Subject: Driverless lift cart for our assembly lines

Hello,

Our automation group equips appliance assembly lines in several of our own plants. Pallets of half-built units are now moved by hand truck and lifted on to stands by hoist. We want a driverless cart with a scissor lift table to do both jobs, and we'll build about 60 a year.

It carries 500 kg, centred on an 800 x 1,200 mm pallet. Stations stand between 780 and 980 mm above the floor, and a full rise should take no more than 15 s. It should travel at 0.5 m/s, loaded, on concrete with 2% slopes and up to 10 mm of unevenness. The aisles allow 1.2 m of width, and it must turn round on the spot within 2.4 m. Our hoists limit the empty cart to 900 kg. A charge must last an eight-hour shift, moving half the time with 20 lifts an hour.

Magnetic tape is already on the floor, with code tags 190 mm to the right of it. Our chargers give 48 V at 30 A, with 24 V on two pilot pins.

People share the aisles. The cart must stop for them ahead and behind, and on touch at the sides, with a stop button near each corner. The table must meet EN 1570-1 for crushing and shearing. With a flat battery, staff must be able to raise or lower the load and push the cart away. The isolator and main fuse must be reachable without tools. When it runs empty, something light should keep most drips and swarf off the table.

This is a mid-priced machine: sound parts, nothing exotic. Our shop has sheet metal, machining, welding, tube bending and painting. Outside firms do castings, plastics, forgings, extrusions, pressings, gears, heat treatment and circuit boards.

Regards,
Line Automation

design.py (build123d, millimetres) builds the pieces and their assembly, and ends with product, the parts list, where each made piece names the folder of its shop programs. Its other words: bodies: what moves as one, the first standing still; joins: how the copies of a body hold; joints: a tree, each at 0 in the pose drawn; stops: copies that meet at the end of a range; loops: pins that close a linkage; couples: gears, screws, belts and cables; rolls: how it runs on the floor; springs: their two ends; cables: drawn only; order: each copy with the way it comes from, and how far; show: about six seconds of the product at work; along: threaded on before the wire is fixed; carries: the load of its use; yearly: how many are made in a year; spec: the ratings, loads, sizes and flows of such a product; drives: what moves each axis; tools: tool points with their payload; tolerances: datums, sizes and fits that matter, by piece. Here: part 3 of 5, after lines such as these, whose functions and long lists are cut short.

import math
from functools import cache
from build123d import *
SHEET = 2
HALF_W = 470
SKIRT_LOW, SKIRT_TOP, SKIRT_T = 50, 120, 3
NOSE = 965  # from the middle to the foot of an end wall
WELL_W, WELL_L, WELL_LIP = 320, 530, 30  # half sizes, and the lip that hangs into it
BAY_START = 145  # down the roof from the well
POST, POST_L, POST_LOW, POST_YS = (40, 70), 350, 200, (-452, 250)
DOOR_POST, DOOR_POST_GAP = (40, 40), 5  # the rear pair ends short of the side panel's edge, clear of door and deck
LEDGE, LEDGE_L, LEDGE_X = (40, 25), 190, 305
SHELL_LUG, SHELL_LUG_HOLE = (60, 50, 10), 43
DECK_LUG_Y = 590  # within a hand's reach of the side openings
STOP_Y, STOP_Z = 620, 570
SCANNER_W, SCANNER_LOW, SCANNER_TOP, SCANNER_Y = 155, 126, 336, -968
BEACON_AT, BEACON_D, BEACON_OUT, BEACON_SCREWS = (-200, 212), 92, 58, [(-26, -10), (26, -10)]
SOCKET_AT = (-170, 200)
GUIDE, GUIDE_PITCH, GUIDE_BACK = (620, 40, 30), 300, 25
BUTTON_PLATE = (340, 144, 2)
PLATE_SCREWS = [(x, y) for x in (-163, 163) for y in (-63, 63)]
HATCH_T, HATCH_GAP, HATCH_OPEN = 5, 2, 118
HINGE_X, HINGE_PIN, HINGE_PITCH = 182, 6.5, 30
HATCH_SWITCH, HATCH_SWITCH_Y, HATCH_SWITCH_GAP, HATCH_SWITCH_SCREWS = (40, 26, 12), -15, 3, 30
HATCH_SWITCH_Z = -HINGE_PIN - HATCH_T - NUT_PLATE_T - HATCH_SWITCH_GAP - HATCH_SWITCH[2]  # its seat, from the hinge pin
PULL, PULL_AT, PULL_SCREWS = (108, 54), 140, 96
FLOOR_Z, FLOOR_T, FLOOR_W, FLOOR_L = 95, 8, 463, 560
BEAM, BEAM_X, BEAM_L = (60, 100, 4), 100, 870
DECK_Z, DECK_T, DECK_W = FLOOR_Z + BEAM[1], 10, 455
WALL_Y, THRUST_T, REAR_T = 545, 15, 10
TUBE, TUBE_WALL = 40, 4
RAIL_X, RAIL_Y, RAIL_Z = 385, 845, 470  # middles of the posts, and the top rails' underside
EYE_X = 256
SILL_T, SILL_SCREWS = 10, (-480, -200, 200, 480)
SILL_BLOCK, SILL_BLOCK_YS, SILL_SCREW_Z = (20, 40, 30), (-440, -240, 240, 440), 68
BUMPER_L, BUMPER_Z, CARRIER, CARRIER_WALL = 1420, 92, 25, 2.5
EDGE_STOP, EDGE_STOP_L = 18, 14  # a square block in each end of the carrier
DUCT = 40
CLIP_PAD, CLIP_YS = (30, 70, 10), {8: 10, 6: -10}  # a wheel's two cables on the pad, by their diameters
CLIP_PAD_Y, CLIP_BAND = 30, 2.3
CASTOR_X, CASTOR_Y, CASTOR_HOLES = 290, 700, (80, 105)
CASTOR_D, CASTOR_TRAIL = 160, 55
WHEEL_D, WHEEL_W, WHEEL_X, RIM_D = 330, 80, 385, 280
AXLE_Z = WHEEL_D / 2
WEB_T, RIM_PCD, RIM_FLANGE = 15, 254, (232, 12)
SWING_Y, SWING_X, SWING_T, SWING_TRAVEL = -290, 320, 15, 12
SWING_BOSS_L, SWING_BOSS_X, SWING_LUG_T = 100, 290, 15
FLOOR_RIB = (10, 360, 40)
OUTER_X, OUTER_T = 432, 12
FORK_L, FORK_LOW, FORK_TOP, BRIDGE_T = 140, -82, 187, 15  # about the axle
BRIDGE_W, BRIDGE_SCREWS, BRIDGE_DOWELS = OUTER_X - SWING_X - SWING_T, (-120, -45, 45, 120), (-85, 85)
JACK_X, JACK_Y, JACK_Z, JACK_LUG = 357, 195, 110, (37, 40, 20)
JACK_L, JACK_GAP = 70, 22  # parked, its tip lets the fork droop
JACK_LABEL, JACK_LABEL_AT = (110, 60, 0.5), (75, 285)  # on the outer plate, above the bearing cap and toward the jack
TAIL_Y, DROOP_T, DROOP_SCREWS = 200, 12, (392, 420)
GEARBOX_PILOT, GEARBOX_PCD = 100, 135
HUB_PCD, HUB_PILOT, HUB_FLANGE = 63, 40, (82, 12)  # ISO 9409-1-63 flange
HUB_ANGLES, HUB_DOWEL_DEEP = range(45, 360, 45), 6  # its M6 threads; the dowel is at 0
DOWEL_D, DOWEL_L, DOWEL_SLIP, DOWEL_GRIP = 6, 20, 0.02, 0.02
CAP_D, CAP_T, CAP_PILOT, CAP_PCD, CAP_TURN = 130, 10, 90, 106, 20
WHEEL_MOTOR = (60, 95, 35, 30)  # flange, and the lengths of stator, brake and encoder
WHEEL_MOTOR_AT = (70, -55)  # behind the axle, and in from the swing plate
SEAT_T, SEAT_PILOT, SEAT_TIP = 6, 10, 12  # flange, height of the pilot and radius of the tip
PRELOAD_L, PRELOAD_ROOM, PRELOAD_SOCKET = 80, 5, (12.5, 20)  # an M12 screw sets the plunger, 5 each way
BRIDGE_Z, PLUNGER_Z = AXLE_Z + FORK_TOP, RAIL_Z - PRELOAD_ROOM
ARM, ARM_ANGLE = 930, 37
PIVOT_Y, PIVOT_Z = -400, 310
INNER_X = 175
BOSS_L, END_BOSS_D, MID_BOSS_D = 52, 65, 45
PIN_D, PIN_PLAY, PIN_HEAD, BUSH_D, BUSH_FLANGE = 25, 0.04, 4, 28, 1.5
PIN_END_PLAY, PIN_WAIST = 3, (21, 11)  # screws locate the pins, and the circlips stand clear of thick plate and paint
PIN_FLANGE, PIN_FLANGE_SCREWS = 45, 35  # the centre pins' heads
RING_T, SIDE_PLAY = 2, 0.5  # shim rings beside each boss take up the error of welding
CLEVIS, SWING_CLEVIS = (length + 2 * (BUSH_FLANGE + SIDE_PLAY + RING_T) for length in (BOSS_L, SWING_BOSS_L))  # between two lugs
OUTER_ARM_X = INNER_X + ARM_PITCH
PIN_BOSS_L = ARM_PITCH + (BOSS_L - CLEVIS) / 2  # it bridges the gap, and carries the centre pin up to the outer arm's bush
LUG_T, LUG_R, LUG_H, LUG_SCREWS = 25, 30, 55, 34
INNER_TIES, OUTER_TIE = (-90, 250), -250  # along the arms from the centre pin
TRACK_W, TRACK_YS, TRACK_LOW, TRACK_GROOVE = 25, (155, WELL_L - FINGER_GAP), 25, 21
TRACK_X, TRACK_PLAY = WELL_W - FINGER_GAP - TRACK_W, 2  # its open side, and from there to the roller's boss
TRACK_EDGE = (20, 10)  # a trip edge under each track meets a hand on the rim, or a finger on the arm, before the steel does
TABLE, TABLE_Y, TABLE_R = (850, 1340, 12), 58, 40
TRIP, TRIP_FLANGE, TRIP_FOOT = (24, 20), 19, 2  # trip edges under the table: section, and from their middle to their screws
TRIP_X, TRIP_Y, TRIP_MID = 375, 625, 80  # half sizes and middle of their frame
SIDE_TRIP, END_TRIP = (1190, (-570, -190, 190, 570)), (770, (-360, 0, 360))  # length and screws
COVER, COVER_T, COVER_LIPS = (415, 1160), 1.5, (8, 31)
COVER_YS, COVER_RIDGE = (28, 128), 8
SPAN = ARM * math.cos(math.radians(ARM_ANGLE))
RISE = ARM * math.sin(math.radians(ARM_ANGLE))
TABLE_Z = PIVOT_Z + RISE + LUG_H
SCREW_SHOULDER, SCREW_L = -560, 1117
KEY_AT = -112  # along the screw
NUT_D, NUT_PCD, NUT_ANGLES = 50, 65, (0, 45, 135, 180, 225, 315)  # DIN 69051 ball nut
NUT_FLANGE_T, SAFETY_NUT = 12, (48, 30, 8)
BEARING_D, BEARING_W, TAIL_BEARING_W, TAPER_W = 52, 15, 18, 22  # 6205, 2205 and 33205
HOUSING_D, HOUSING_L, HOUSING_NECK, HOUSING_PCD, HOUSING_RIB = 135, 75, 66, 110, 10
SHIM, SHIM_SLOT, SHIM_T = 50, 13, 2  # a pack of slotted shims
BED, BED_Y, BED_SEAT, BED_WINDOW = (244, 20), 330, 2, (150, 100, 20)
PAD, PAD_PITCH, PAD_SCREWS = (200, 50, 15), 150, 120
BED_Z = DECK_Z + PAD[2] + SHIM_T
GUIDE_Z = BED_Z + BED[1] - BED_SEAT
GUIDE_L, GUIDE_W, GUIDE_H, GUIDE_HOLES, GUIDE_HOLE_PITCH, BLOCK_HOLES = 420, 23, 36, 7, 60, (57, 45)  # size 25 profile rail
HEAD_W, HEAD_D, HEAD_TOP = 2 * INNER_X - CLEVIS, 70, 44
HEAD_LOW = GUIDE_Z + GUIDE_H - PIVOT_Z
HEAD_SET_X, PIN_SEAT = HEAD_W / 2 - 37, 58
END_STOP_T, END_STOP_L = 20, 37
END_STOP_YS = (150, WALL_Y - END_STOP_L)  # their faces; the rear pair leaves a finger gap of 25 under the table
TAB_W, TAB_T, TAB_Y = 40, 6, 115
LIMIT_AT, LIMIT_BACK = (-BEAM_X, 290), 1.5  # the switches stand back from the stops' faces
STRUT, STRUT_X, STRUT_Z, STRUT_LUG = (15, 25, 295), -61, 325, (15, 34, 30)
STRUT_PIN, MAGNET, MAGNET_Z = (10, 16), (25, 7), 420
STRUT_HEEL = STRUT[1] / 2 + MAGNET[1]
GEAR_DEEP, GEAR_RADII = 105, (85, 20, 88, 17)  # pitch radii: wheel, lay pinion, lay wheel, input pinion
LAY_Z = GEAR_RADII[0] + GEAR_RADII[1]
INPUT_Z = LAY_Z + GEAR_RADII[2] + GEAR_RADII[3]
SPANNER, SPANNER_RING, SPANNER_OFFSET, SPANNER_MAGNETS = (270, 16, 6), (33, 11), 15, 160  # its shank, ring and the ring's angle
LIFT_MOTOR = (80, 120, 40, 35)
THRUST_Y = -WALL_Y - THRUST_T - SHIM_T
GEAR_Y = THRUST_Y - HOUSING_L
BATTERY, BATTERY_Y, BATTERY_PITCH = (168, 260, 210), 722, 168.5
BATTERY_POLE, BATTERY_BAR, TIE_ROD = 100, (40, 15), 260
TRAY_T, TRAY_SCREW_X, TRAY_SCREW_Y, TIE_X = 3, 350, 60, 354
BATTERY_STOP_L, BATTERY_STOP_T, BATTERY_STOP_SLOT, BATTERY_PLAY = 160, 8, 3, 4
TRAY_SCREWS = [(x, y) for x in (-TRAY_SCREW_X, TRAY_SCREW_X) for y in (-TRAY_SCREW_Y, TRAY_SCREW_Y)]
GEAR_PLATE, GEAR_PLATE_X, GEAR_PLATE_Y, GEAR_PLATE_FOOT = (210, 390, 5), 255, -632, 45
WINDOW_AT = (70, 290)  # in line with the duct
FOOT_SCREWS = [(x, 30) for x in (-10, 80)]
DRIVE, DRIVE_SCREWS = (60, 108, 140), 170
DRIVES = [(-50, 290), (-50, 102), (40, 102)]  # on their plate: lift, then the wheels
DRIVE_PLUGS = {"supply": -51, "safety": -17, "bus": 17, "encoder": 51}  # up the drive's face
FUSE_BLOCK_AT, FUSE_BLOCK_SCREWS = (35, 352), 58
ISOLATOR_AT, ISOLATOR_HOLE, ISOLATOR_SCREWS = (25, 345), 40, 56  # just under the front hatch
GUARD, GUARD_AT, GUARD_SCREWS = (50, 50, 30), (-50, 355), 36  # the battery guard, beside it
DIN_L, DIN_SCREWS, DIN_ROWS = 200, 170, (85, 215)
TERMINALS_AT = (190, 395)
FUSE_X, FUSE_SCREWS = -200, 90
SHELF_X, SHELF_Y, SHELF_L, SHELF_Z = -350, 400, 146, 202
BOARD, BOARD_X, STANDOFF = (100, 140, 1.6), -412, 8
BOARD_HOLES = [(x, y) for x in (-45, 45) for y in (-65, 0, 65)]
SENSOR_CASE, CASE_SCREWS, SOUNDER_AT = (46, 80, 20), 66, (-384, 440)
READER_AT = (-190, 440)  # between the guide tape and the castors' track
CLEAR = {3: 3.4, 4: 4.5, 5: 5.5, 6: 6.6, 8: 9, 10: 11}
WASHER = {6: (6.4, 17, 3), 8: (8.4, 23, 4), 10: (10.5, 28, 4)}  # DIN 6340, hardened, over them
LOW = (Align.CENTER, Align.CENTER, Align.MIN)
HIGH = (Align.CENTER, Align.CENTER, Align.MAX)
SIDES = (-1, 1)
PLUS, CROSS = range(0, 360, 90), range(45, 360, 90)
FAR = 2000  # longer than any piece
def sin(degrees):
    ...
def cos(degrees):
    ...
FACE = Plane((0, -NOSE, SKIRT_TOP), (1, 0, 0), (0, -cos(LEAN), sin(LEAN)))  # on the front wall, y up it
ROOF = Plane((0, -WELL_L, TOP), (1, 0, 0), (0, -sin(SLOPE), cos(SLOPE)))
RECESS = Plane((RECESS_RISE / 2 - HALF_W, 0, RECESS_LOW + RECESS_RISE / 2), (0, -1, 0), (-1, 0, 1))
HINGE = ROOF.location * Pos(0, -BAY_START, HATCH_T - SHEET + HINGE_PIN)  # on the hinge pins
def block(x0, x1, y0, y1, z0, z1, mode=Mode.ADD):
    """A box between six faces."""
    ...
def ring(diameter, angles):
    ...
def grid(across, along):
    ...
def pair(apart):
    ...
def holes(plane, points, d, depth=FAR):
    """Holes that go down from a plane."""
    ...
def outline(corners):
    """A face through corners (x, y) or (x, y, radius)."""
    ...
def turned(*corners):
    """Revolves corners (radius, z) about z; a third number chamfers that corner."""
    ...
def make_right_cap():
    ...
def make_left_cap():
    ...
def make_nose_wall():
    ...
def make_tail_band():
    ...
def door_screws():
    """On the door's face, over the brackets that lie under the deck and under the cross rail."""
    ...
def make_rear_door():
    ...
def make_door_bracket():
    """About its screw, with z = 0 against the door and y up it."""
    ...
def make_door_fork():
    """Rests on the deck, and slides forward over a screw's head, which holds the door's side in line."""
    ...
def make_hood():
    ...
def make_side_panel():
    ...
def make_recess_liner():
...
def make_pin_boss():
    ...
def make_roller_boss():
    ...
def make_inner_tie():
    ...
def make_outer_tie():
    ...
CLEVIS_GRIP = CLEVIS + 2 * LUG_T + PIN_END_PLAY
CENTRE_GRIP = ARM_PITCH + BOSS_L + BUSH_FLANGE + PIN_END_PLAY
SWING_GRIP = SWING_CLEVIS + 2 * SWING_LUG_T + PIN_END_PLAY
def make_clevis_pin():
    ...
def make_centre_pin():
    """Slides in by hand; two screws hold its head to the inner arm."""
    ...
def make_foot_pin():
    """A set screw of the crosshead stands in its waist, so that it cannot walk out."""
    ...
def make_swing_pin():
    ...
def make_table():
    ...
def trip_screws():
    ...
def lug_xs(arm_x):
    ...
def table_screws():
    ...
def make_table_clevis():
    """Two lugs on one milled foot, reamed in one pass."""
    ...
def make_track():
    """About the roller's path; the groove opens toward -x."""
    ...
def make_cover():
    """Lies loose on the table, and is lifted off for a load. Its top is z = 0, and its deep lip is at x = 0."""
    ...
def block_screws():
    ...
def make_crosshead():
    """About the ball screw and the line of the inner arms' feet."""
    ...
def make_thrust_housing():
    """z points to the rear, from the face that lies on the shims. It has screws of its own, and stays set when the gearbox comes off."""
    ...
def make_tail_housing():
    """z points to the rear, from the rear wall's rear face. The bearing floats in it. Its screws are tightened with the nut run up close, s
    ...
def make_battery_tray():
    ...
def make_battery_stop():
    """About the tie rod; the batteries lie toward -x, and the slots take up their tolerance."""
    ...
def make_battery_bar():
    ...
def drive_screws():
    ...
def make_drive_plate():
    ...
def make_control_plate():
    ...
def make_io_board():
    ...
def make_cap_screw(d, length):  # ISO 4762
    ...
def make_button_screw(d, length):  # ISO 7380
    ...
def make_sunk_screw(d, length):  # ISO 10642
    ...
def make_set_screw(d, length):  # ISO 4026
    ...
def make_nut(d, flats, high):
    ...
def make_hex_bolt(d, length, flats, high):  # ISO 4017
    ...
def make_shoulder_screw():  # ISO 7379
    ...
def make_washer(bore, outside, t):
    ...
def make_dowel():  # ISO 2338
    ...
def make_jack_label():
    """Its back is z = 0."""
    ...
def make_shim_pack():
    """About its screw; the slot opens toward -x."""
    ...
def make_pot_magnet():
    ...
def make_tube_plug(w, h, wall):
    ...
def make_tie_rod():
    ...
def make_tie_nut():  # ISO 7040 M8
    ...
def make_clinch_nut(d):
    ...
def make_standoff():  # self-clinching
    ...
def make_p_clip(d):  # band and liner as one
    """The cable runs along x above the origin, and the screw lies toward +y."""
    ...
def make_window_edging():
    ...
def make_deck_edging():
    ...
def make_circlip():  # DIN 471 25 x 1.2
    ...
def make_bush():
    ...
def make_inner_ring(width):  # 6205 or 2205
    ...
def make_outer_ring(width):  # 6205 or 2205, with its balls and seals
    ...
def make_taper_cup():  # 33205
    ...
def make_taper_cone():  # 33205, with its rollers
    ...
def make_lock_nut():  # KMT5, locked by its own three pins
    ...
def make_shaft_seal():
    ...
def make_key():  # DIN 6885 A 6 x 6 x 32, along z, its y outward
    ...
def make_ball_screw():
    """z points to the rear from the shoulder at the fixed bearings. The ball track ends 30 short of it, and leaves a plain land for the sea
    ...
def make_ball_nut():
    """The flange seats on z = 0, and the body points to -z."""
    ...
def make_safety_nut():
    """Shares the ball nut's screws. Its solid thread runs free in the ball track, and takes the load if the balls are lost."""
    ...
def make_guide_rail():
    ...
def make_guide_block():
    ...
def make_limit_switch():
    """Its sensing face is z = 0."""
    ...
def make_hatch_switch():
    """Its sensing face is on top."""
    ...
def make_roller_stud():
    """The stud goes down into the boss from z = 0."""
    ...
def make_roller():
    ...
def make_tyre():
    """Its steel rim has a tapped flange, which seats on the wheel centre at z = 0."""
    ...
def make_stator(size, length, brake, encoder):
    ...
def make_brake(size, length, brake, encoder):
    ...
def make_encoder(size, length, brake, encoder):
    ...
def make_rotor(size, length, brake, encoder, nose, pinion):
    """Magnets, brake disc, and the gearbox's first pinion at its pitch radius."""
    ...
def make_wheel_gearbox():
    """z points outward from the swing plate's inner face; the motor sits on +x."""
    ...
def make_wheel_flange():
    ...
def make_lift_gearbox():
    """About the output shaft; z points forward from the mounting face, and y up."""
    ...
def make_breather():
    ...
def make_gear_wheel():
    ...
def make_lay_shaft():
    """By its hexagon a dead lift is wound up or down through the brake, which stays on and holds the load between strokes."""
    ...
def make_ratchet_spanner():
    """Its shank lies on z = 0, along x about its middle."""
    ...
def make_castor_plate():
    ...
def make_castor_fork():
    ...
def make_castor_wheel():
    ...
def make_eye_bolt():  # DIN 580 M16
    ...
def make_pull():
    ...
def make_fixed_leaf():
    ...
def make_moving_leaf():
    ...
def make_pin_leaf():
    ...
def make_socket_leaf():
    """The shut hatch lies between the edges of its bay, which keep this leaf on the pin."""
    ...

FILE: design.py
def make_key_switch():
    with BuildPart() as switch:
        turned((0, -36), (9, -36), (9, -16), (11, -16), (11, 0), (15, 0), (15, 9, 1.5), (0, 9))
        with BuildSketch(Plane.YZ):
            add(outline([(-4, 9), (4, 9), (4, 14), (10, 17, 2), (10, 32, 6), (-10, 32, 6), (-10, 17, 2), (-4, 14)]))
        extrude(amount=1.2, both=True)
    return switch.part


def make_touch_panel():
    with BuildPart() as panel:
        with BuildSketch():
            RectangleRounded(*BUTTON_PLATE[:2], 3)
        extrude(amount=BUTTON_PLATE[2])
        block(-125, 125, -50, 50, -28, 5)
        block(-115, 115, -42, 42, 4, 5, Mode.SUBTRACT)
        holes(Plane.XY.offset(BUTTON_PLATE[2]), PLATE_SCREWS, CLEAR[4])
    return panel.part


def make_charge_socket():  # with its lid shut
    with BuildPart() as socket:
        turned((0, -28), (15, -28, 1), (15, 0), (21, 0), (21, 8), (19, 8), (19, 9), (22, 9), (22, 13, 2), (0, 13))
        with Locations(Location((0, 22, 8.5), (0, 90, 0))):
            Cylinder(4, 20)  # the lid's hinge
    return socket.part


def make_guide_sensor():
    with BuildPart() as sensor:
        Box(*GUIDE, align=HIGH)
        chamfer(sensor.edges().filter_by(Axis.X), 2)
        holes(Plane.XY, [(s * GUIDE_PITCH / 2, 0) for s in SIDES], 5, 10)
    return sensor.part


def make_safety_edge():
    """Along y. Its foot clips behind the carrier's lips, which squeeze its neck, and is cut back for the end stops."""
    lips = CARRIER - CARRIER_WALL
    side = [(CARRIER - 9, 6.5), (lips, 8.9), (lips, 8.2), (CARRIER, 8.2), (CARRIER, 16, 2), (CARRIER + 42, 16, 13)]
    with BuildPart() as edge:
        with BuildSketch(Plane.XZ):
            add(outline(side + [(c[0], -c[1], *c[2:]) for c in side[::-1]]))
            with Locations((CARRIER + 24, 0)):
                SlotOverall(28, 22, mode=Mode.SUBTRACT)
        extrude(amount=BUMPER_L / 2, both=True)
        for s in SIDES:
            block(0, CARRIER, s * (BUMPER_L / 2 - EDGE_STOP_L - 1), s * FAR, -FAR, FAR, Mode.SUBTRACT)
    return edge.part


def make_trip_edge(length, screws):
    """Along y, hanging from z = 0; the flange of its rail points to -x."""
    half, height, flange = TRIP[0] / 2, TRIP[1], TRIP_FLANGE + 7
    with BuildPart() as edge:
        with BuildSketch(Plane.XZ):
            add(outline([(-flange, 0), (half, 0), (half, -height, 10), (-half, -height, 10), (-half, -TRIP_FOOT), (-flange, -TRIP_FOOT)]))
        extrude(amount=length / 2, both=True)
        holes(Plane.XY, [(-TRIP_FLANGE, y) for y in screws], CLEAR[4])
    return edge.part


def make_track_edge():
    """Along y, hanging from z = 0, flush with the track's open side at x = 0."""
    width, height = TRACK_EDGE
    with BuildPart() as edge:
        with BuildSketch(Plane.XZ):
            add(outline([(0, 0), (width, 0), (width, -height, height - 1), (0, -height, height / 2)]))
        extrude(amount=(TRACK_YS[1] - TRACK_YS[0]) / 2, both=True)
    return edge.part


def make_sensor_case():
    """The tag reader and the sounder have the same case."""
    with BuildPart() as case:
        Box(*SENSOR_CASE, align=LOW)
        fillet(case.edges().filter_by(Axis.Z), 4)
        holes(Plane.XY.offset(10), [(0, s * CASE_SCREWS / 2) for s in SIDES], 5)
    return case.part


def make_battery():
    with BuildPart() as battery:
        Box(*BATTERY, align=LOW)
        fillet(battery.edges().group_by(Axis.Z)[0] + battery.edges().filter_by(Axis.Z), 6)
        with Locations(*[(0, s * BATTERY_POLE, BATTERY[2]) for s in SIDES]):
            Cylinder(9, 8, align=LOW)
    return battery.part


def make_tray_pad():
    """On a lip of the tray, as the batteries squeeze it."""
    with BuildPart() as pad:
        block(-2 * BATTERY_PITCH, 2 * BATTERY_PITCH, 0, BATTERY_PLAY / 2, 9, 24)
    return pad.part


def make_servo_drive():
    """Its back is y = 0, and it faces -y."""
    width, depth, height = DRIVE
    with BuildPart() as drive:
        block(-width / 2, width / 2, -depth, 0, -height / 2, height / 2)
        fillet(drive.edges().filter_by(Axis.Z).group_by(Axis.Y)[0], 3)
        block(-width / 2, width / 2, -3, 0, -DRIVE_SCREWS / 2 - 8, DRIVE_SCREWS / 2 + 8)
        holes(Plane.XZ.offset(3), [(0, s * DRIVE_SCREWS / 2) for s in SIDES], CLEAR[5])
        cover = Plane((-width / 2, -depth / 2, 0), (0, 1, 0), (-1, 0, 0))
        holes(cover, grid(depth - 24, height - 20), 5, 1)  # sunk heads of the side cover's screws
    return drive.part


def make_drive_plugs():
    width, depth, height = DRIVE
    with BuildPart() as plugs:
        block(-width / 2 + 18, width / 2, -depth - 4, -depth, -height / 2, height / 2)
        for z in DRIVE_PLUGS.values():
            block(-4, 22, -depth - 22, -depth - 4, z - 14, z + 14)
        block(-width / 2 + 4, width / 2, -depth - 4, -20, height / 2, height / 2 + 8)  # motor
    return plugs.part


def make_din_rail():  # EN 60715 top hat, 35 x 7.5
    """Along x; its back is y = 0."""
    side = [(0, 13.5), (-6.5, 13.5), (-6.5, 17.5), (-7.5, 17.5), (-7.5, 12.5), (-1, 12.5)]
    with BuildPart() as rail:
        with BuildSketch(Plane.YZ):
            add(outline(side + [(y, -z) for y, z in side[::-1]]))
        extrude(amount=DIN_L / 2, both=True)
        holes(Plane.XZ.offset(1), [(s * DIN_SCREWS / 2, 0) for s in SIDES], CLEAR[5])
    return rail.part


def make_din_unit(width, depth, height):
    """A housing with terminal steps, clipped over the rail's flanges."""
    side = [(-7.5, 17.5), (-6.5, 17.5), (-6.5, 16.7), (-4.5, 17.7), (-4.5, height / 2), (-0.7 * depth, height / 2), (-0.7 * depth, height / 3), (-depth, height / 3, 2)]
    with BuildPart() as unit:
        with BuildSketch(Plane.YZ):
            add(outline(side + [(c[0], -c[1], *c[2:]) for c in side[::-1]]))
        extrude(amount=width / 2, both=True)
    return unit.part


def make_fuse_holder():
    with BuildPart() as holder:
        block(-FUSE_SCREWS / 2 - 8, FUSE_SCREWS / 2 + 8, -4, 0, -16, 16)
        block(-FUSE_SCREWS / 2 + 9, FUSE_SCREWS / 2 - 9, -30, -4, -16, 16)
        holes(Plane.XZ.offset(4), [(s * FUSE_SCREWS / 2, 0) for s in SIDES], CLEAR[5])
    return holder.part


def make_fuse_block():
    """Its back is y = 0, and it faces -y."""
    with BuildPart() as fuses:
        block(-45, 45, -45, 0, -22, 22)
        fillet(fuses.edges().filter_by(Axis.X).group_by(Axis.Y)[0], 3)
        block(-12, 12, -3, 0, -FUSE_BLOCK_SCREWS / 2 - 7, FUSE_BLOCK_SCREWS / 2 + 7)
        holes(Plane.XZ.offset(3), [(0, s * FUSE_BLOCK_SCREWS / 2) for s in SIDES], CLEAR[5])
    return fuses.part


def make_isolator():
    """Its body and terminals lie behind the plate, from z = 0 down; only the knob comes through."""
    with BuildPart() as isolator:
        Box(70, 70, 55, align=HIGH)
        fillet(isolator.edges().filter_by(Axis.Z), 4)
        Cylinder(ISOLATOR_HOLE / 2 - 1, 14, align=LOW)
        block(-5, 5, -17, 17, 14, 34)
        holes(Plane.XY, pair(ISOLATOR_SCREWS), 5, 8)
    return isolator.part


def make_battery_guard():
    """It lies behind the plate, from z = 0 down."""
    with BuildPart() as guard:
        Box(*GUARD, align=HIGH)
        fillet(guard.edges().filter_by(Axis.Z), 3)
        holes(Plane.XY, pair(GUARD_SCREWS), 5, 8)
    return guard.part


# Places. Pairs are listed near side (-x) or front first.

def frame(origin, z, x=None):
    return Plane(origin, x, z).location


def on(frames, points=((0, 0),), z=0, under=False):
    """Places on each frame; those from under it point the other way."""
    return [f * Pos(x, y, z) * Rot(180 if under else 0, 0, 0) for f in frames for x, y in points]


def copies(piece, places):
    return [place * piece for place in places]


def upright(y, x=0, z=0):
    """A frame that faces the front, with its y up."""
    return frame((x, y, z), (0, -1, 0), (1, 0, 0))


def outward(x, y, z):
    """A frame on each side of the vehicle that faces away from the middle, with its x to the rear."""
    return [frame((s * x, y, z), (s, 0, 0), (0, 1, 0)) for s in SIDES]


def both_ends(frames, length):
    return [f * turn * Pos(0, 0, length / 2) for f in frames for turn in (HERE, Rot(180, 0, 0))]


HERE, ABOUT = Location(), Rot(0, 0, 180)
ENDS = [HERE, ABOUT]
ALONG_X, ALONG_Y = Rot(0, 90, 0), Rot(90, 0, 0)
END_FACES = [end * FACE.location for end in ENDS]
NOSE_FACE, DOOR_FACE = END_FACES[:1], END_FACES[1:]
HINGES = [end * HINGE for end in ENDS]
HATCHES = [HINGES[0] * Rot(-HATCH_OPEN, 0, 0), HINGES[1]]
LEAVES = on(HINGES, pair(2 * HINGE_X)), on(HATCHES, pair(2 * HINGE_X))
STRIPS = on(LEAVES[0], [(0, HINGE_PITCH / 2)]) + on(LEAVES[1], [(0, -HINGE_PITCH / 2)])
SWITCH_BRACKETS = [LEAVES[0][0], LEAVES[0][3]]
HATCH_SWITCHES = on(SWITCH_BRACKETS, [(0, HATCH_SWITCH_Y)], HATCH_SWITCH_Z)
STOPS = outward(HALF_W, -STOP_Y, STOP_Z) + outward(HALF_W, STOP_Y, STOP_Z)
PANELS = [end * RECESS.location for end in ENDS]
SKIRT_FACE = NOSE + SKIRT_T - SHEET
SCANNERS = [end * Pos(0, SCANNER_Y, 0) for end in ENDS]
BEACON = FACE.location * Pos(*BEACON_AT)
SOCKET = ABOUT * FACE.location * Pos(*SOCKET_AT)
BUMPERS = [end * Pos(FLOOR_W + SILL_T, 0, BUMPER_Z) for end in ENDS[::-1]]
RAIL_TOP, DECK_TOP = RAIL_Z + TUBE, DECK_Z + DECK_T
SHELL_LUGS = [Pos(s * x, y, z) * Rot(0, 0, 90 + s * 90) for x, ys, z in (
    (HALF_W - SHEET - POST[0], POST_YS, RAIL_TOP + SHIM_T),
    (HALF_W - SHEET, [-DECK_LUG_Y], DECK_TOP)) for s in SIDES for y in ys]
POST_SCREWS = on(SHELL_LUGS[:4], [(SHELL_LUG_HOLE, 0)], -SHIM_T - TUBE, under=True)
WALL_SCREWS = on(SHELL_LUGS[4:], [(SHELL_LUG_HOLE, 0)], -DECK_T, under=True)
DOOR_SCREWS = on(DOOR_FACE, door_screws())
SILLS = [end * Pos(FLOOR_W, 0, 0) for end in ENDS[::-1]]
BEAMS = [Pos(s * BEAM_X, 0, FLOOR_Z + BEAM[1] / 2) * ALONG_Y for s in SIDES]
SIDE_RAILS = [Pos(s * RAIL_X, 0, RAIL_Z + TUBE / 2) * ALONG_Y for s in SIDES]
SHELL_POSTS = [Pos(s * (HALF_W - SHEET - POST[0] / 2), y, POST_LOW + POST_L / 2) for s in SIDES for y in POST_YS]
DOOR_POSTS = [Pos(s * (HALF_W - SHEET - DOOR_POST[0] / 2), WELL_L - DOOR_POST_GAP - DOOR_POST[1] / 2, POST_LOW + POST_L / 2) for s in SIDES]
LEDGES = [end * ROOF.location * Pos(s * LEDGE_X, 20 - BAY_START - LEDGE_L / 2, -SHEET - LEDGE[1] / 2) * ALONG_Y for end in ENDS for s in SIDES]
CASTORS = [Pos(s * CASTOR_X, e * CASTOR_Y, DECK_Z) for e in SIDES for s in SIDES]
GEARBOXES, HUBS = outward(SWING_X, 0, AXLE_Z), outward(WHEEL_X, 0, AXLE_Z)
CAPS = [f * Rot(0, 0, -s * CAP_TURN) for s, f in zip(SIDES, outward(OUTER_X, 0, AXLE_Z))]
WHEEL_MOTORS = [frame((s * (SWING_X + WHEEL_MOTOR_AT[1]), WHEEL_MOTOR_AT[0], AXLE_Z), (0, 1, 0), (-1, 0, 0)) for s in SIDES]
SWINGS = outward(SWING_BOSS_X, SWING_Y, AXLE_Z)
SPRINGS = on([HERE], pair(2 * WHEEL_X))
OUTER_FACES = outward(OUTER_X, 0, BRIDGE_Z - BRIDGE_T / 2)
JACKS = [Pos(s * JACK_X, JACK_Y, JACK_Z) * end for s, end in zip(SIDES, ENDS[::-1])]
SWING_LUG_X = (SWING_CLEVIS + SWING_LUG_T) / 2
SWING_PINS = on(SWINGS, z=SWING_LUG_X + SWING_LUG_T / 2, under=True)
HEAD_Y, ARM_TOP = PIVOT_Y + SPAN, PIVOT_Z + RISE
MID_Y, MID_Z = PIVOT_Y + SPAN / 2, PIVOT_Z + RISE / 2
SWING_LUGS = [Pos(s * SWING_BOSS_X + i * SWING_LUG_X, SWING_Y, AXLE_Z) for s in SIDES for i in SIDES]
BASE_LUGS, TABLE_LUGS = ([Pos(x, PIVOT_Y, z) for x in lug_xs(arm_x)] for arm_x, z in ((OUTER_ARM_X, PIVOT_Z), (INNER_X, ARM_TOP)))
LUG_SCREW_Z = (PIN_D - PIN_PLAY) / 2 + 16
INNER, OUTER = (Pos(0, MID_Y, MID_Z) * Rot(s * ARM_ANGLE - 90, 0, 0) for s in SIDES)
END_BOSSES = outward(INNER_X, PIVOT_Y, ARM_TOP) + outward(INNER_X, HEAD_Y, PIVOT_Z) + outward(OUTER_ARM_X, PIVOT_Y, PIVOT_Z)

MID_BOSSES = outward(INNER_X, MID_Y, MID_Z) + outward(OUTER_ARM_X, MID_Y, MID_Z)
ROLLER_BOSSES = outward(TRACK_X - TRACK_PLAY - BOSS_L / 2, HEAD_Y, ARM_TOP)
TRACKS = [Pos(0, sum(TRACK_YS) / 2, ARM_TOP) * end * Pos(TRACK_X, 0, 0) for end in ENDS[::-1]]
CLEVIS_PINS = on(END_BOSSES[:2] + END_BOSSES[4:], z=-CLEVIS / 2 - LUG_T)
FOOT_PINS = on(END_BOSSES[2:4], z=CLEVIS / 2, under=True)
CENTRE_PINS = on(MID_BOSSES[:2], z=-BOSS_L / 2)
SHIM_RINGS = both_ends(END_BOSSES, CLEVIS - 2 * RING_T) + both_ends(SWINGS, SWING_CLEVIS - 2 * RING_T) + on(CENTRE_PINS, z=PIN_BOSS_L) + on(MID_BOSSES[2:], z=CLEVIS / 2 - RING_T)
SIDE_TRIPS = [Pos(0, TRIP_MID, TABLE_Z) * end * Pos(TRIP_X, 0, 0) for end in ENDS[::-1]]
END_TRIPS = [Pos(0, TRIP_MID, TABLE_Z) * Rot(0, 0, s * 90) * Pos(TRIP_Y, 0, 0) for s in SIDES]
COVER_TILT = math.degrees(math.atan((COVER_LIPS[1] - COVER_LIPS[0]) / (COVER[0] - COVER_T)))
COVER_Z = TABLE_Z + TABLE[2] + COVER_LIPS[1] * cos(COVER_TILT) + COVER_T * sin(COVER_TILT)
HEAD = Pos(0, HEAD_Y, PIVOT_Z)
RAILS = [Pos(s * BEAM_X, BED_Y, GUIDE_Z) for s in SIDES]
BED_SCREWS = on([Pos(0, BED_Y, BED_Z)], bed_screws(), BED[1])
STRUT_PIVOT = Pos(STRUT_X, WALL_Y - STRUT_HEEL, STRUT_Z)
SCREW, NUT, THRUST, TAIL = (frame((0, y, PIVOT_Z), (0, 1, 0), (-1, 0, 0)) for y in (SCREW_SHOULDER, HEAD_Y + HEAD_D / 2, THRUST_Y, WALL_Y + REAR_T))
TAPERS = on([SCREW], z=-TAPER_W) + on([SCREW], z=-TAPER_W - HOUSING_RIB, under=True)
HOUSING_SCREWS, TAIL_SCREWS = on([THRUST], ring(HOUSING_PCD, PLUS), SHIM_T + THRUST_T), on([TAIL], ring(HOUSING_PCD, CROSS), 10)
SHIM_PACKS = ([Pos(x, BED_Y + y, BED_Z - SHIM_T) * Rot(0, 0, -90 if y > 0 else 90) for x, y in bed_screws()]
              + [THRUST * Rot(0, 0, a) * Pos(HOUSING_PCD / 2, 0, 0) for a in PLUS] + on(SHELL_LUGS[:4], [(SHELL_LUG_HOLE, 0)], -SHIM_T))
GEAR = upright(GEAR_Y, z=PIVOT_Z)
SPANNER_SEAT = frame((0, TUBE / 2 - RAIL_Y, RAIL_Z + TUBE / 2), (0, 1, 0), (1, 0, 0))  # behind the front cross rail, under the hatch
LIFT_SERVO = frame((0, GEAR_Y, PIVOT_Z + INPUT_Z), (0, 1, 0), (-1, 0, 0))
BATTERY_XS = [(i - 1.5) * BATTERY_PITCH for i in range(4)]
BATTERY_TOP = DECK_TOP + TRAY_T + BATTERY[2]
CONTROL_PLATE, DRIVE_PLATE = (Pos(s * GEAR_PLATE_X, GEAR_PLATE_Y, DECK_TOP) for s in SIDES)
SERVO_DRIVES = [DRIVE_PLATE * Pos(x, 0, z) for x, z in DRIVES]
POWER_ROW, CONTROL_ROW = (CONTROL_PLATE * Pos(0, 0, z) for z in DIN_ROWS)
TERMINAL_ROW = Pos(TERMINALS_AT[0], WALL_Y, TERMINALS_AT[1])
ISOLATOR, BATTERY_GUARD = (CONTROL_PLATE * Pos(x, GEAR_PLATE[2], z) * ALONG_Y for x, z in (ISOLATOR_AT, GUARD_AT))
FUSE = Pos(FUSE_X, BATTERY_Y, BATTERY_TOP + BATTERY_BAR[1])
CLIP_PADS = [Pos(s * BEAM_X, CLIP_PAD_Y, DECK_Z) for s in SIDES]
CLIP_Z = DECK_Z + CLIP_PAD[2]
END_STOPS = [Pos(s * (BEAM_X + (BEAM[0] + END_STOP_T) / 2), y, 0) * end for y, end in zip(END_STOP_YS, ENDS[::-1]) for s in SIDES]
SHELF = Pos(BOARD_X, SHELF_Y, SHELF_Z)
READER, SOUNDER = (Pos(*at, FLOOR_Z) for at in (READER_AT, SOUNDER_AT))

if __name__ == "__main__":
    assembly = Compound(children=[
        Pos(0, 0, FLOOR_Z) * make_floor(),  # Floor-1
        *copies(make_main_beam(), BEAMS),  # Main beam
        Pos(0, -WALL_Y - THRUST_T, 0) * make_thrust_wall(),  # Thrust wall-1
        Pos(0, WALL_Y, 0) * make_rear_wall(),  # Rear wall-1
        ABOUT * Pos(0, 0, DECK_Z) * make_front_deck(),  # Front deck-1
        Pos(0, 0, DECK_Z) * make_rear_deck(),  # Rear deck-1
        *copies(make_corner_post(), [Pos(s * RAIL_X, e * RAIL_Y, (DECK_TOP + RAIL_Z) / 2) for e in SIDES for s in SIDES]),  # Corner post
        *copies(make_side_rail(), SIDE_RAILS),  # Side rail
        *copies(make_crush_sleeve(), [Pos(s * RAIL_X, y, RAIL_Z) for s in SIDES for y in POST_YS]),  # Crush sleeve
        *copies(make_cross_rail(), [Pos(0, e * RAIL_Y, RAIL_Z) for e in SIDES]),  # Cross rail
        *copies(make_sill_block(), on(SILLS, [(0, y) for y in SILL_BLOCK_YS], FLOOR_Z - FLOOR_T)),  # Sill block
        *copies(make_duct(), [Pos(s * (RAIL_X - (TUBE + DUCT) / 2), 0, RAIL_Z) for s in SIDES]),  # Duct
        *copies(make_base_lug(), BASE_LUGS),  # Base lug
        *copies(make_swing_lug(), SWING_LUGS),  # Swing lug
        *copies(make_floor_rib(), [Pos(s * (SWING_BOSS_X + SWING_LUG_X + (SWING_LUG_T + FLOOR_RIB[0]) / 2), -WALL_Y, FLOOR_Z) for s in SIDES]),  # Floor rib
        *copies(make_rail_pad(), [Pos(0, BED_Y + i * PAD_PITCH, DECK_Z) for i in (-1, 0, 1)]),  # Rail pad
        *copies(make_end_stop(), END_STOPS),  # End stop
        Pos(LIMIT_AT[0], TAB_Y, 0) * make_switch_tab(),  # Switch tab-1
        STRUT_PIVOT * Pos(-STRUT_PIN[1] / 2, 0, 0) * make_strut_lug(),  # Strut lug-1
        *copies(make_door_bracket(), on(DOOR_SCREWS, z=-SHEET)),  # Door bracket
        *copies(make_clip_pad(), CLIP_PADS),  # Clip pad
        Pos(0, SHELF_Y, 0) * make_board_shelf(),  # Board shelf-1
        *copies(make_spring_sleeve(), on(SPRINGS, z=RAIL_Z)),  # Spring sleeve
        *copies(make_eye_bolt(), [Pos(s * EYE_X, e * RAIL_Y, RAIL_TOP) for e in SIDES for s in SIDES]),  # Eye bolt
        *copies(make_tube_plug(*BEAM), both_ends(BEAMS, 2 * BEAM_L)),  # Beam plug
        *copies(make_tube_plug(TUBE, TUBE, TUBE_WALL), both_ends(SIDE_RAILS, 2 * RAIL_Y + TUBE)),  # Rail plug

        *copies(make_castor_plate(), CASTORS),  # Castor plate
        *copies(make_castor_fork(), CASTORS),  # Castor fork
        *copies(make_castor_wheel(), [c * Pos(0, CASTOR_TRAIL, CASTOR_D / 2 - DECK_Z) * ALONG_X for c in CASTORS]),  # Castor wheel
        *copies(make_cap_screw(10, 16), on(CASTORS, grid(*CASTOR_HOLES), -4, under=True)),  # Castor screw

        *copies(make_swing_plate(), [Pos(x, 0, AXLE_Z) for x in (-SWING_X - SWING_T, SWING_X)]),  # Swing plate
        *copies(make_outer_plate(), [Pos(x, 0, AXLE_Z) for x in (-OUTER_X - OUTER_T, OUTER_X)]),  # Outer plate
        *copies(make_bridge(), [end * Pos(OUTER_X, 0, BRIDGE_Z - BRIDGE_T / 2) for end in ENDS[::-1]]),  # Bridge
        *copies(make_dowel(), on(OUTER_FACES, [(y, 0) for y in BRIDGE_DOWELS], -DOWEL_L / 2)),  # Fork dowel
        *copies(make_cap_screw(6, 25), on(OUTER_FACES, [(y, 0) for y in BRIDGE_SCREWS], OUTER_T)),  # Fork screw
        *copies(make_jack_lug(), JACKS),  # Jack lug
        *copies(make_hex_bolt(12, JACK_L, 18, 7.5), on(JACKS, z=FLOOR_Z - FLOOR_T + JACK_GAP + JACK_L - JACK_Z)),  # Jack screw
        *copies(make_nut(12, 18, 6), on(JACKS, z=JACK_LUG[2])),  # Jack nut
        *copies(make_swing_boss(), SWINGS),  # Swing boss
        *copies(make_bush(), both_ends(SWINGS, SWING_BOSS_L)),  # Swing bush
        *copies(make_swing_pin(), SWING_PINS),  # Swing pin
        *copies(make_spring_seat(), on(SPRINGS, z=BRIDGE_Z)),  # Spring seat
        *copies(make_wheel_spring(), on(SPRINGS, z=BRIDGE_Z + SEAT_T)),  # Wheel spring
        *copies(make_spring_plunger(), on(SPRINGS, z=PLUNGER_Z, under=True)),  # Spring plunger
        *copies(make_hex_bolt(12, PRELOAD_L, 18, 7.5), on(SPRINGS, z=PLUNGER_Z - PRELOAD_SOCKET[1] + PRELOAD_L)),  # Preload screw
        *copies(make_nut(12, 18, 6), on(SPRINGS, z=RAIL_TOP)),  # Preload nut
        *copies(make_droop_stop(), [Pos(0, TAIL_Y, FLOOR_Z - FLOOR_T) * end for end in ENDS[::-1]]),  # Droop stop
        *copies(make_cap_screw(8, 20), on([HERE], [(s * x, TAIL_Y) for s in SIDES for x in DROOP_SCREWS], FLOOR_Z - FLOOR_T - DROOP_T, under=True)),  # Droop screw
        *copies(make_wheel_gearbox(), GEARBOXES),  # Wheel gearbox
        *copies(make_wheel_flange(), GEARBOXES),  # Wheel flange
        *copies(make_stator(*WHEEL_MOTOR), WHEEL_MOTORS),  # Wheel stator
        *copies(make_brake(*WHEEL_MOTOR), WHEEL_MOTORS),  # Wheel brake
        *copies(make_encoder(*WHEEL_MOTOR), WHEEL_MOTORS),  # Wheel encoder
        *copies(make_rotor(*WHEEL_MOTOR, WHEEL_MOTOR_AT[0] - 20.5, 12), WHEEL_MOTORS),  # Wheel rotor
        *copies(make_cap_screw(10, 25), on(GEARBOXES, ring(GEARBOX_PCD, CROSS), -12, under=True)),  # Wheel gearbox screw
        *copies(make_wheel_centre(), HUBS),  # Wheel centre
        *copies(make_tyre(), HUBS),  # Tyre
        *copies(make_cap_screw(8, 25), on(HUBS, ring(RIM_PCD, range(0, 360, 45)), WEB_T)),  # Tyre screw
        *copies(make_stub_axle(), HUBS),  # Stub axle
        *copies(make_dowel(), on(HUBS, [(HUB_PCD / 2, 0)], WEB_T - DOWEL_L)),  # Hub dowel
        *copies(make_cap_screw(6, 40), on(HUBS, ring(HUB_PCD, HUB_ANGLES), WEB_T + HUB_FLANGE[1])),  # Wheel screw
        *copies(make_inner_ring(BEARING_W), CAPS),  # Bearing inner ring
        *copies(make_outer_ring(BEARING_W), CAPS),  # Bearing outer ring
        *copies(make_bearing_cap(), CAPS),  # Bearing cap
        *copies(make_sunk_screw(8, 20), on(CAPS, ring(CAP_PCD, PLUS), OUTER_T + CAP_T)),  # Bearing cap screw
        *copies(make_button_screw(6, 6), on(CAPS, z=OUTER_T + CAP_T)),  # Puller plug
        *copies(make_jack_label(), outward(OUTER_X + OUTER_T, *JACK_LABEL_AT)),  # Jack label

        *copies(make_shim_pack(), SHIM_PACKS),  # Shim pack
        Pos(0, BED_Y, BED_Z) * make_rail_bed(),  # Rail bed-1
        *copies(make_washer(*WASHER[8]), BED_SCREWS + TAIL_SCREWS + POST_SCREWS + WALL_SCREWS),  # Wide washer
        *copies(make_cap_screw(8, 40), on(BED_SCREWS, z=WASHER[8][2])),  # Bed screw
        *copies(make_guide_rail(), RAILS),  # Guide rail
        *copies(make_cap_screw(6, 25), on(RAILS, guide_screws(), 13)),  # Rail screw
        *copies(make_guide_block(), on([HEAD], pair(2 * BEAM_X), HEAD_LOW - GUIDE_H)),  # Guide block
        HEAD * make_crosshead(),  # Crosshead-1
        *copies(make_cap_screw(8, 90), on([HEAD], block_screws(), HEAD_TOP - 9)),  # Block screw
        *copies(make_limit_switch(), on([upright(END_STOP_YS[0] - LIMIT_BACK)], [LIMIT_AT], under=True) + on([upright(END_STOP_YS[1] + LIMIT_BACK)], [LIMIT_AT])),  # Limit switch
        *copies(make_nut(12, 17, 4), [on([upright(y)], [LIMIT_AT], under=behind)[0] for y, behind in ((TAB_Y, True), (TAB_Y - TAB_T, False), (WALL_Y, False), (WALL_Y + REAR_T, True))]),  # Switch nut
        STRUT_PIVOT * make_service_strut(),  # Service strut-1
        STRUT_PIVOT * Pos(-STRUT_PIN[1] / 2, 0, 0) * ALONG_X * make_shoulder_screw(),  # Shoulder screw-1
        *copies(make_pot_magnet(), [upright(WALL_Y, STRUT_X, MAGNET_Z)] + on([SPANNER_SEAT], pair(SPANNER_MAGNETS))),  # Pot magnet
        SPANNER_SEAT * Pos(0, 0, MAGNET[1]) * make_ratchet_spanner(),  # Ratchet spanner-1
        THRUST * make_thrust_housing(),  # Thrust housing-1
        *copies(make_washer(*WASHER[10]), HOUSING_SCREWS),  # Housing washer
        *copies(make_cap_screw(10, 35), on(HOUSING_SCREWS, z=WASHER[10][2])),  # Housing screw
        *copies(make_taper_cup(), TAPERS),  # Taper cup
        *copies(make_taper_cone(), TAPERS),  # Taper cone
        THRUST * Pos(0, 0, 5) * make_shaft_seal(),  # Shaft seal-1
        SCREW * make_ball_screw(),  # Ball screw-1
        NUT * make_ball_nut(),  # Ball nut-1
        NUT * Pos(0, 0, NUT_FLANGE_T) * make_safety_nut(),  # Safety nut-1
        *copies(make_cap_screw(8, 35), on([NUT], ring(NUT_PCD, NUT_ANGLES), NUT_FLANGE_T + SAFETY_NUT[2])),  # Nut screw
        TAPERS[1] * Pos(0, 0, TAPER_W) * make_lock_nut(),  # Lock nut-1
        SCREW * Pos(0, 6.5, KEY_AT) * make_key(),  # Key-1
        SCREW * Pos(0, 0, SCREW_L) * make_inner_ring(TAIL_BEARING_W),  # Tail inner ring-1
        SCREW * Pos(0, 0, SCREW_L) * make_outer_ring(TAIL_BEARING_W),  # Tail outer ring-1
        TAIL * make_tail_housing(),  # Tail housing-1
        *copies(make_cap_screw(8, 25), on(TAIL_SCREWS, z=WASHER[8][2])),  # Tail screw
        GEAR * make_lift_gearbox(),  # Lift gearbox-1
        GEAR * Pos(0, INPUT_Z + 65, 50) * Rot(-90, 0, 0) * make_breather(),  # Breather-1
        GEAR * make_gear_wheel(),  # Gear wheel-1
        GEAR * Pos(0, LAY_Z, 0) * make_lay_shaft(),  # Lay shaft-1
        LIFT_SERVO * make_stator(*LIFT_MOTOR),  # Lift stator-1
        LIFT_SERVO * make_brake(*LIFT_MOTOR),  # Lift brake-1
        LIFT_SERVO * make_encoder(*LIFT_MOTOR),  # Lift encoder-1
        LIFT_SERVO * make_rotor(*LIFT_MOTOR, 82, GEAR_RADII[3]),  # Lift rotor-1
        *copies(make_cap_screw(10, 90), on([THRUST], ring(HOUSING_PCD, CROSS))),  # Lift gearbox screw

        *copies(make_arm_tube(), on([INNER], pair(2 * INNER_X)) + on([OUTER], pair(2 * OUTER_ARM_X))),  # Arm tube
        *copies(make_end_boss(), END_BOSSES),  # End boss
        *copies(make_pin_boss(), on(CENTRE_PINS, z=PIN_BOSS_L / 2)),  # Pin boss
        *copies(make_mid_boss(), MID_BOSSES[2:]),  # Mid boss
        *copies(make_roller_boss(), ROLLER_BOSSES),  # Roller boss
        *copies(make_inner_tie(), [INNER * Pos(0, 0, z) * ALONG_X for z in INNER_TIES]),  # Inner tie
        OUTER * Pos(0, 0, OUTER_TIE) * ALONG_X * make_outer_tie(),  # Outer tie-1
        *copies(make_bush(), both_ends(END_BOSSES[:4], BOSS_L)),  # Inner arm bush
        *copies(make_bush(), both_ends(END_BOSSES[4:] + MID_BOSSES[2:], BOSS_L)),  # Outer arm bush
        *copies(make_clevis_pin(), CLEVIS_PINS),  # Clevis pin
        *copies(make_foot_pin(), FOOT_PINS),  # Foot pin
        *copies(make_centre_pin(), CENTRE_PINS),  # Centre pin
        *copies(make_cap_screw(5, 12), on(CENTRE_PINS, pair(PIN_FLANGE_SCREWS), -PIN_HEAD, under=True)),  # Keeper screw
        *copies(make_washer(PIN_D, 35, RING_T), SHIM_RINGS),  # Shim ring
        *copies(make_set_screw(10, 30), on([HEAD], pair(2 * HEAD_SET_X), PIN_WAIST[0] / 2 + 30)),  # Pin screw
        *copies(make_circlip(), on(CLEVIS_PINS, z=CLEVIS_GRIP) + on(CENTRE_PINS, z=CENTRE_GRIP) + on(SWING_PINS, z=SWING_GRIP) + on([SCREW], z=SCREW_L + TAIL_BEARING_W)),  # Circlip
        *copies(make_roller_stud(), on(ROLLER_BOSSES, z=BOSS_L / 2)),  # Roller stud
        *copies(make_roller(), on(ROLLER_BOSSES, z=BOSS_L / 2)),  # Roller
        Pos(0, 0, TABLE_Z) * make_table(),  # Table-1
        *copies(make_table_clevis(), [Pos(s * INNER_X, PIVOT_Y, ARM_TOP) for s in SIDES]),  # Table clevis
        *copies(make_set_screw(6, 16), on(SWING_LUGS + BASE_LUGS, z=LUG_SCREW_Z) + on(TABLE_LUGS, z=-LUG_SCREW_Z, under=True)),  # Lug screw
        *copies(make_track(), TRACKS),  # Track
        *copies(make_track_edge(), on(TRACKS, z=-TRACK_LOW)),  # Track trip edge
        *copies(make_sunk_screw(10, 30), on([HERE], table_screws(), TABLE_Z + TABLE[2])),  # Table screw
        *copies(make_trip_edge(*SIDE_TRIP), SIDE_TRIPS),  # Side trip edge
        *copies(make_trip_edge(*END_TRIP), END_TRIPS),  # End trip edge
        *copies(make_button_screw(4, 8), on([HERE], trip_screws(), TABLE_Z - TRIP_FOOT, under=True)),  # Trip screw
        *copies(make_cover(), [Pos(0, y, COVER_Z) * end * Pos(COVER_RIDGE, 0, 0) * Rot(0, COVER_TILT, 0) for y, end in zip(COVER_YS, ENDS[::-1])]),  # Cover

        Pos(0, BATTERY_Y, DECK_TOP) * make_battery_tray(),  # Battery tray-1
        *copies(make_tray_pad(), [Pos(0, BATTERY_Y, DECK_TOP) * end * Pos(0, BATTERY[1] / 2, 0) for end in ENDS]),  # Tray pad
        *copies(make_battery_stop(), [Pos(0, BATTERY_Y, DECK_TOP + TRAY_T) * end * Pos(TIE_X, 0, 0) for end in ENDS[::-1]]),  # Battery stop
        *copies(make_cap_screw(8, 20), on([Pos(0, BATTERY_Y, DECK_TOP)], TRAY_SCREWS, TRAY_T + BATTERY_STOP_T)),  # Tray screw
        *copies(make_battery(), [Pos(x, BATTERY_Y, DECK_TOP + TRAY_T) for x in BATTERY_XS]),  # Battery
        Pos(0, BATTERY_Y, BATTERY_TOP) * make_battery_bar(),  # Battery bar-1
        *copies(make_tie_rod(), on([Pos(0, BATTERY_Y, DECK_Z)], pair(2 * TIE_X), TIE_ROD - 11)),  # Tie rod
        *copies(make_tie_nut(), on([Pos(0, BATTERY_Y, BATTERY_TOP)], pair(2 * TIE_X), BATTERY_BAR[1]) + on([Pos(0, BATTERY_Y, DECK_Z)], pair(2 * TIE_X), under=True)),  # Tie nut
        CONTROL_PLATE * make_control_plate(),  # Control plate-1
        DRIVE_PLATE * make_drive_plate(),  # Drive plate-1
        *copies(make_cap_screw(8, 16), [Pos(s * (GEAR_PLATE_X + x), GEAR_PLATE_Y + y, DECK_TOP + GEAR_PLATE[2]) for s in SIDES for x, y in FOOT_SCREWS]),  # Foot screw
        *copies(make_servo_drive(), SERVO_DRIVES),  # Servo drive
        *copies(make_drive_plugs(), SERVO_DRIVES),  # Drive plugs
        *copies(make_cap_screw(5, 8), on([DRIVE_PLATE * ALONG_Y], drive_screws(), 3)),  # Drive screw
        *copies(make_din_rail(), [POWER_ROW, CONTROL_ROW, TERMINAL_ROW]),  # DIN rail
        *copies(make_button_screw(5, 6), on([row * ALONG_Y for row in (POWER_ROW, CONTROL_ROW, TERMINAL_ROW)], pair(DIN_SCREWS), 1)),  # DIN rail screw
        ISOLATOR * make_isolator(),  # Isolator-1
        *copies(make_cap_screw(5, 10), on([ISOLATOR], pair(ISOLATOR_SCREWS), GEAR_PLATE[2])),  # Isolator screw
        BATTERY_GUARD * make_battery_guard(),  # Battery guard-1
        *copies(make_cap_screw(5, 10), on([BATTERY_GUARD], pair(GUARD_SCREWS), GEAR_PLATE[2])),  # Guard screw
        DRIVE_PLATE * Pos(FUSE_BLOCK_AT[0], 0, FUSE_BLOCK_AT[1]) * make_fuse_block(),  # Fuse block-1
        POWER_ROW * Pos(76, 0, 0) * make_din_unit(36, 60, 70),  # Fuse terminals-1
        *copies(make_din_unit(45, 95, 80), on([POWER_ROW], [(33, 0), (-14, 0)])),  # Contactor
        POWER_ROW * Pos(-66, 0, 0) * make_din_unit(55, 100, 90),  # Converter-1
        CONTROL_ROW * Pos(43, 0, 0) * make_din_unit(100, 75, 100),  # Controller-1
        CONTROL_ROW * Pos(-32, 0, 0) * make_din_unit(45, 110, 100),  # Safety relay-1
        CONTROL_ROW * Pos(-75, 0, 0) * make_din_unit(35, 90, 100),  # Radio-1
        TERMINAL_ROW * Pos(18, 0, 0) * make_din_unit(130, 45, 56),  # Terminals-1
        TERMINAL_ROW * Pos(-66, 0, 0) * make_din_unit(36, 60, 56),  # Charge relay-1
        *copies(make_din_unit(5, 35, 45), on([POWER_ROW, CONTROL_ROW], pair(DIN_L - 6)) + on([TERMINAL_ROW], pair(174))),  # End clamp
        FUSE * Rot(-90, 0, 0) * make_fuse_holder(),  # Fuse holder-1
        *copies(make_cap_screw(5, 12), on([FUSE], pair(FUSE_SCREWS), 4)),  # Fuse screw

        *copies(make_window_edging(), [plate * Pos(s * WINDOW_AT[0], GEAR_PLATE[2], WINDOW_AT[1]) * ALONG_Y for s, plate in zip(SIDES, (CONTROL_PLATE, DRIVE_PLATE))]),  # Window edging
        *copies(make_deck_edging(), [end * Pos(0, WALL_Y + THRUST_T, DECK_Z) for end in ENDS[::-1]]),  # Deck edging
        *copies(make_p_clip(8), on(CLIP_PADS, [(0, CLIP_YS[8])], CLIP_PAD[2])),  # Power clip
        *copies(make_p_clip(6), [place * ABOUT for place in on(CLIP_PADS, [(0, CLIP_YS[6])], CLIP_PAD[2])]),  # Encoder clip
        *copies(make_cap_screw(5, 10), on(CLIP_PADS, clip_screws(), CLIP_PAD[2] + 1.6)),  # Clip screw
        *copies(make_standoff(), on([SHELF], BOARD_HOLES, -SHEET)),  # Standoff
        SHELF * Pos(0, 0, STANDOFF) * make_io_board(),  # IO board-1
        *copies(make_button_screw(3, 6), on([SHELF], BOARD_HOLES, STANDOFF + BOARD[2])),  # Board screw
        READER * make_sensor_case(),  # Tag reader-1
        SOUNDER * make_sensor_case(),  # Sounder-1
        *copies(make_cap_screw(5, 16), on([READER, SOUNDER], [(0, s * CASE_SCREWS / 2) for s in SIDES], -FLOOR_T, under=True)),  # Case screw

        make_nose_wall(),  # Nose wall-1
        ABOUT * make_tail_band(),  # Tail band-1
        ABOUT * make_rear_door(),  # Rear door-1
        *copies(make_hood(), ENDS),  # Hood
        *copies(make_right_cap(), ENDS),  # Right cap
        *copies(make_left_cap(), ENDS),  # Left cap
        *copies(make_side_panel(), ENDS),  # Side panel
        *copies(make_recess_liner(), PANELS),  # Recess liner
        *copies(make_clinch_nut(4), on(PANELS, PLATE_SCREWS, -SHEET, under=True)),  # Panel nut
        make_skirt(),  # Skirt-1
        ABOUT * make_rear_skirt(),  # Rear skirt-1
        *copies(make_shell_post(), SHELL_POSTS),  # Shell post
        *copies(make_door_post(), DOOR_POSTS),  # Door post
        *copies(make_ledge(), LEDGES),  # Ledge
        *copies(make_tube_plug(*POST, SHEET), both_ends(SHELL_POSTS, POST_L)),  # Post plug
        *copies(make_tube_plug(*DOOR_POST, SHEET), both_ends(DOOR_POSTS, POST_L)),  # Door post plug
        *copies(make_tube_plug(*LEDGE, SHEET), both_ends(LEDGES, LEDGE_L)),  # Ledge plug
        *copies(make_shell_lug(), SHELL_LUGS),  # Shell lug
        *copies(make_cap_screw(8, 55), on(POST_SCREWS, z=WASHER[8][2])),  # Post screw
        *copies(make_cap_screw(8, 25), on(WALL_SCREWS, z=WASHER[8][2])),  # Wall screw
        *copies(make_door_fork(), [Pos(s * (HALF_W - SHEET), DECK_LUG_Y, DECK_TOP + SHELL_LUG[2] / 2) * Rot(0, 90 + s * 90, 0) for s in SIDES]),  # Door fork
        *copies(make_cap_screw(8, 10), [Pos(s * (HALF_W - SHEET - SHELL_LUG_HOLE), DECK_LUG_Y, DECK_TOP) for s in SIDES]),  # Door stud
        *copies(make_washer(*WASHER[6]), DOOR_SCREWS),  # Door washer
        *copies(make_button_screw(6, 12), on(DOOR_SCREWS, z=WASHER[6][2])),  # Door screw
        *copies(make_hatch(), HATCHES),  # Hatch
        *copies(make_fixed_leaf(), LEAVES[0][:2]),  # Fixed leaf
        *copies(make_moving_leaf(), LEAVES[1][:2]),  # Moving leaf
        *copies(make_pin_leaf(), LEAVES[0][2:]),  # Pin leaf
        *copies(make_socket_leaf(), LEAVES[1][2:]),  # Socket leaf
        *copies(make_hinge_shim(), on(STRIPS[:4], z=-HINGE_PIN)),  # Hinge shim
        *copies(make_nut_plate(), on(STRIPS, z=-HINGE_PIN - HATCH_T)),  # Nut plate
        *copies(make_sunk_screw(5, 16), on(STRIPS, pair(HINGE_PITCH), -0.5)),  # Hinge screw
        *copies(make_pull(), on(HATCHES, [(0, -PULL_AT)], -HINGE_PIN)),  # Pull
        *copies(make_button_screw(4, 10), on(on(HATCHES, [(0, -PULL_AT)]), pair(PULL_SCREWS), -HINGE_PIN - HATCH_T, under=True)),  # Pull screw
        *copies(make_switch_bracket(), SWITCH_BRACKETS),  # Switch bracket
        *copies(make_hatch_switch(), HATCH_SWITCHES),  # Hatch switch
        *copies(make_cap_screw(3, 12), on(HATCH_SWITCHES, pair(HATCH_SWITCH_SCREWS), HATCH_SWITCH[2] - 3)),  # Switch screw
        Pos(0, -SKIRT_FACE, 0) * make_front_strip(),  # Front strip-1
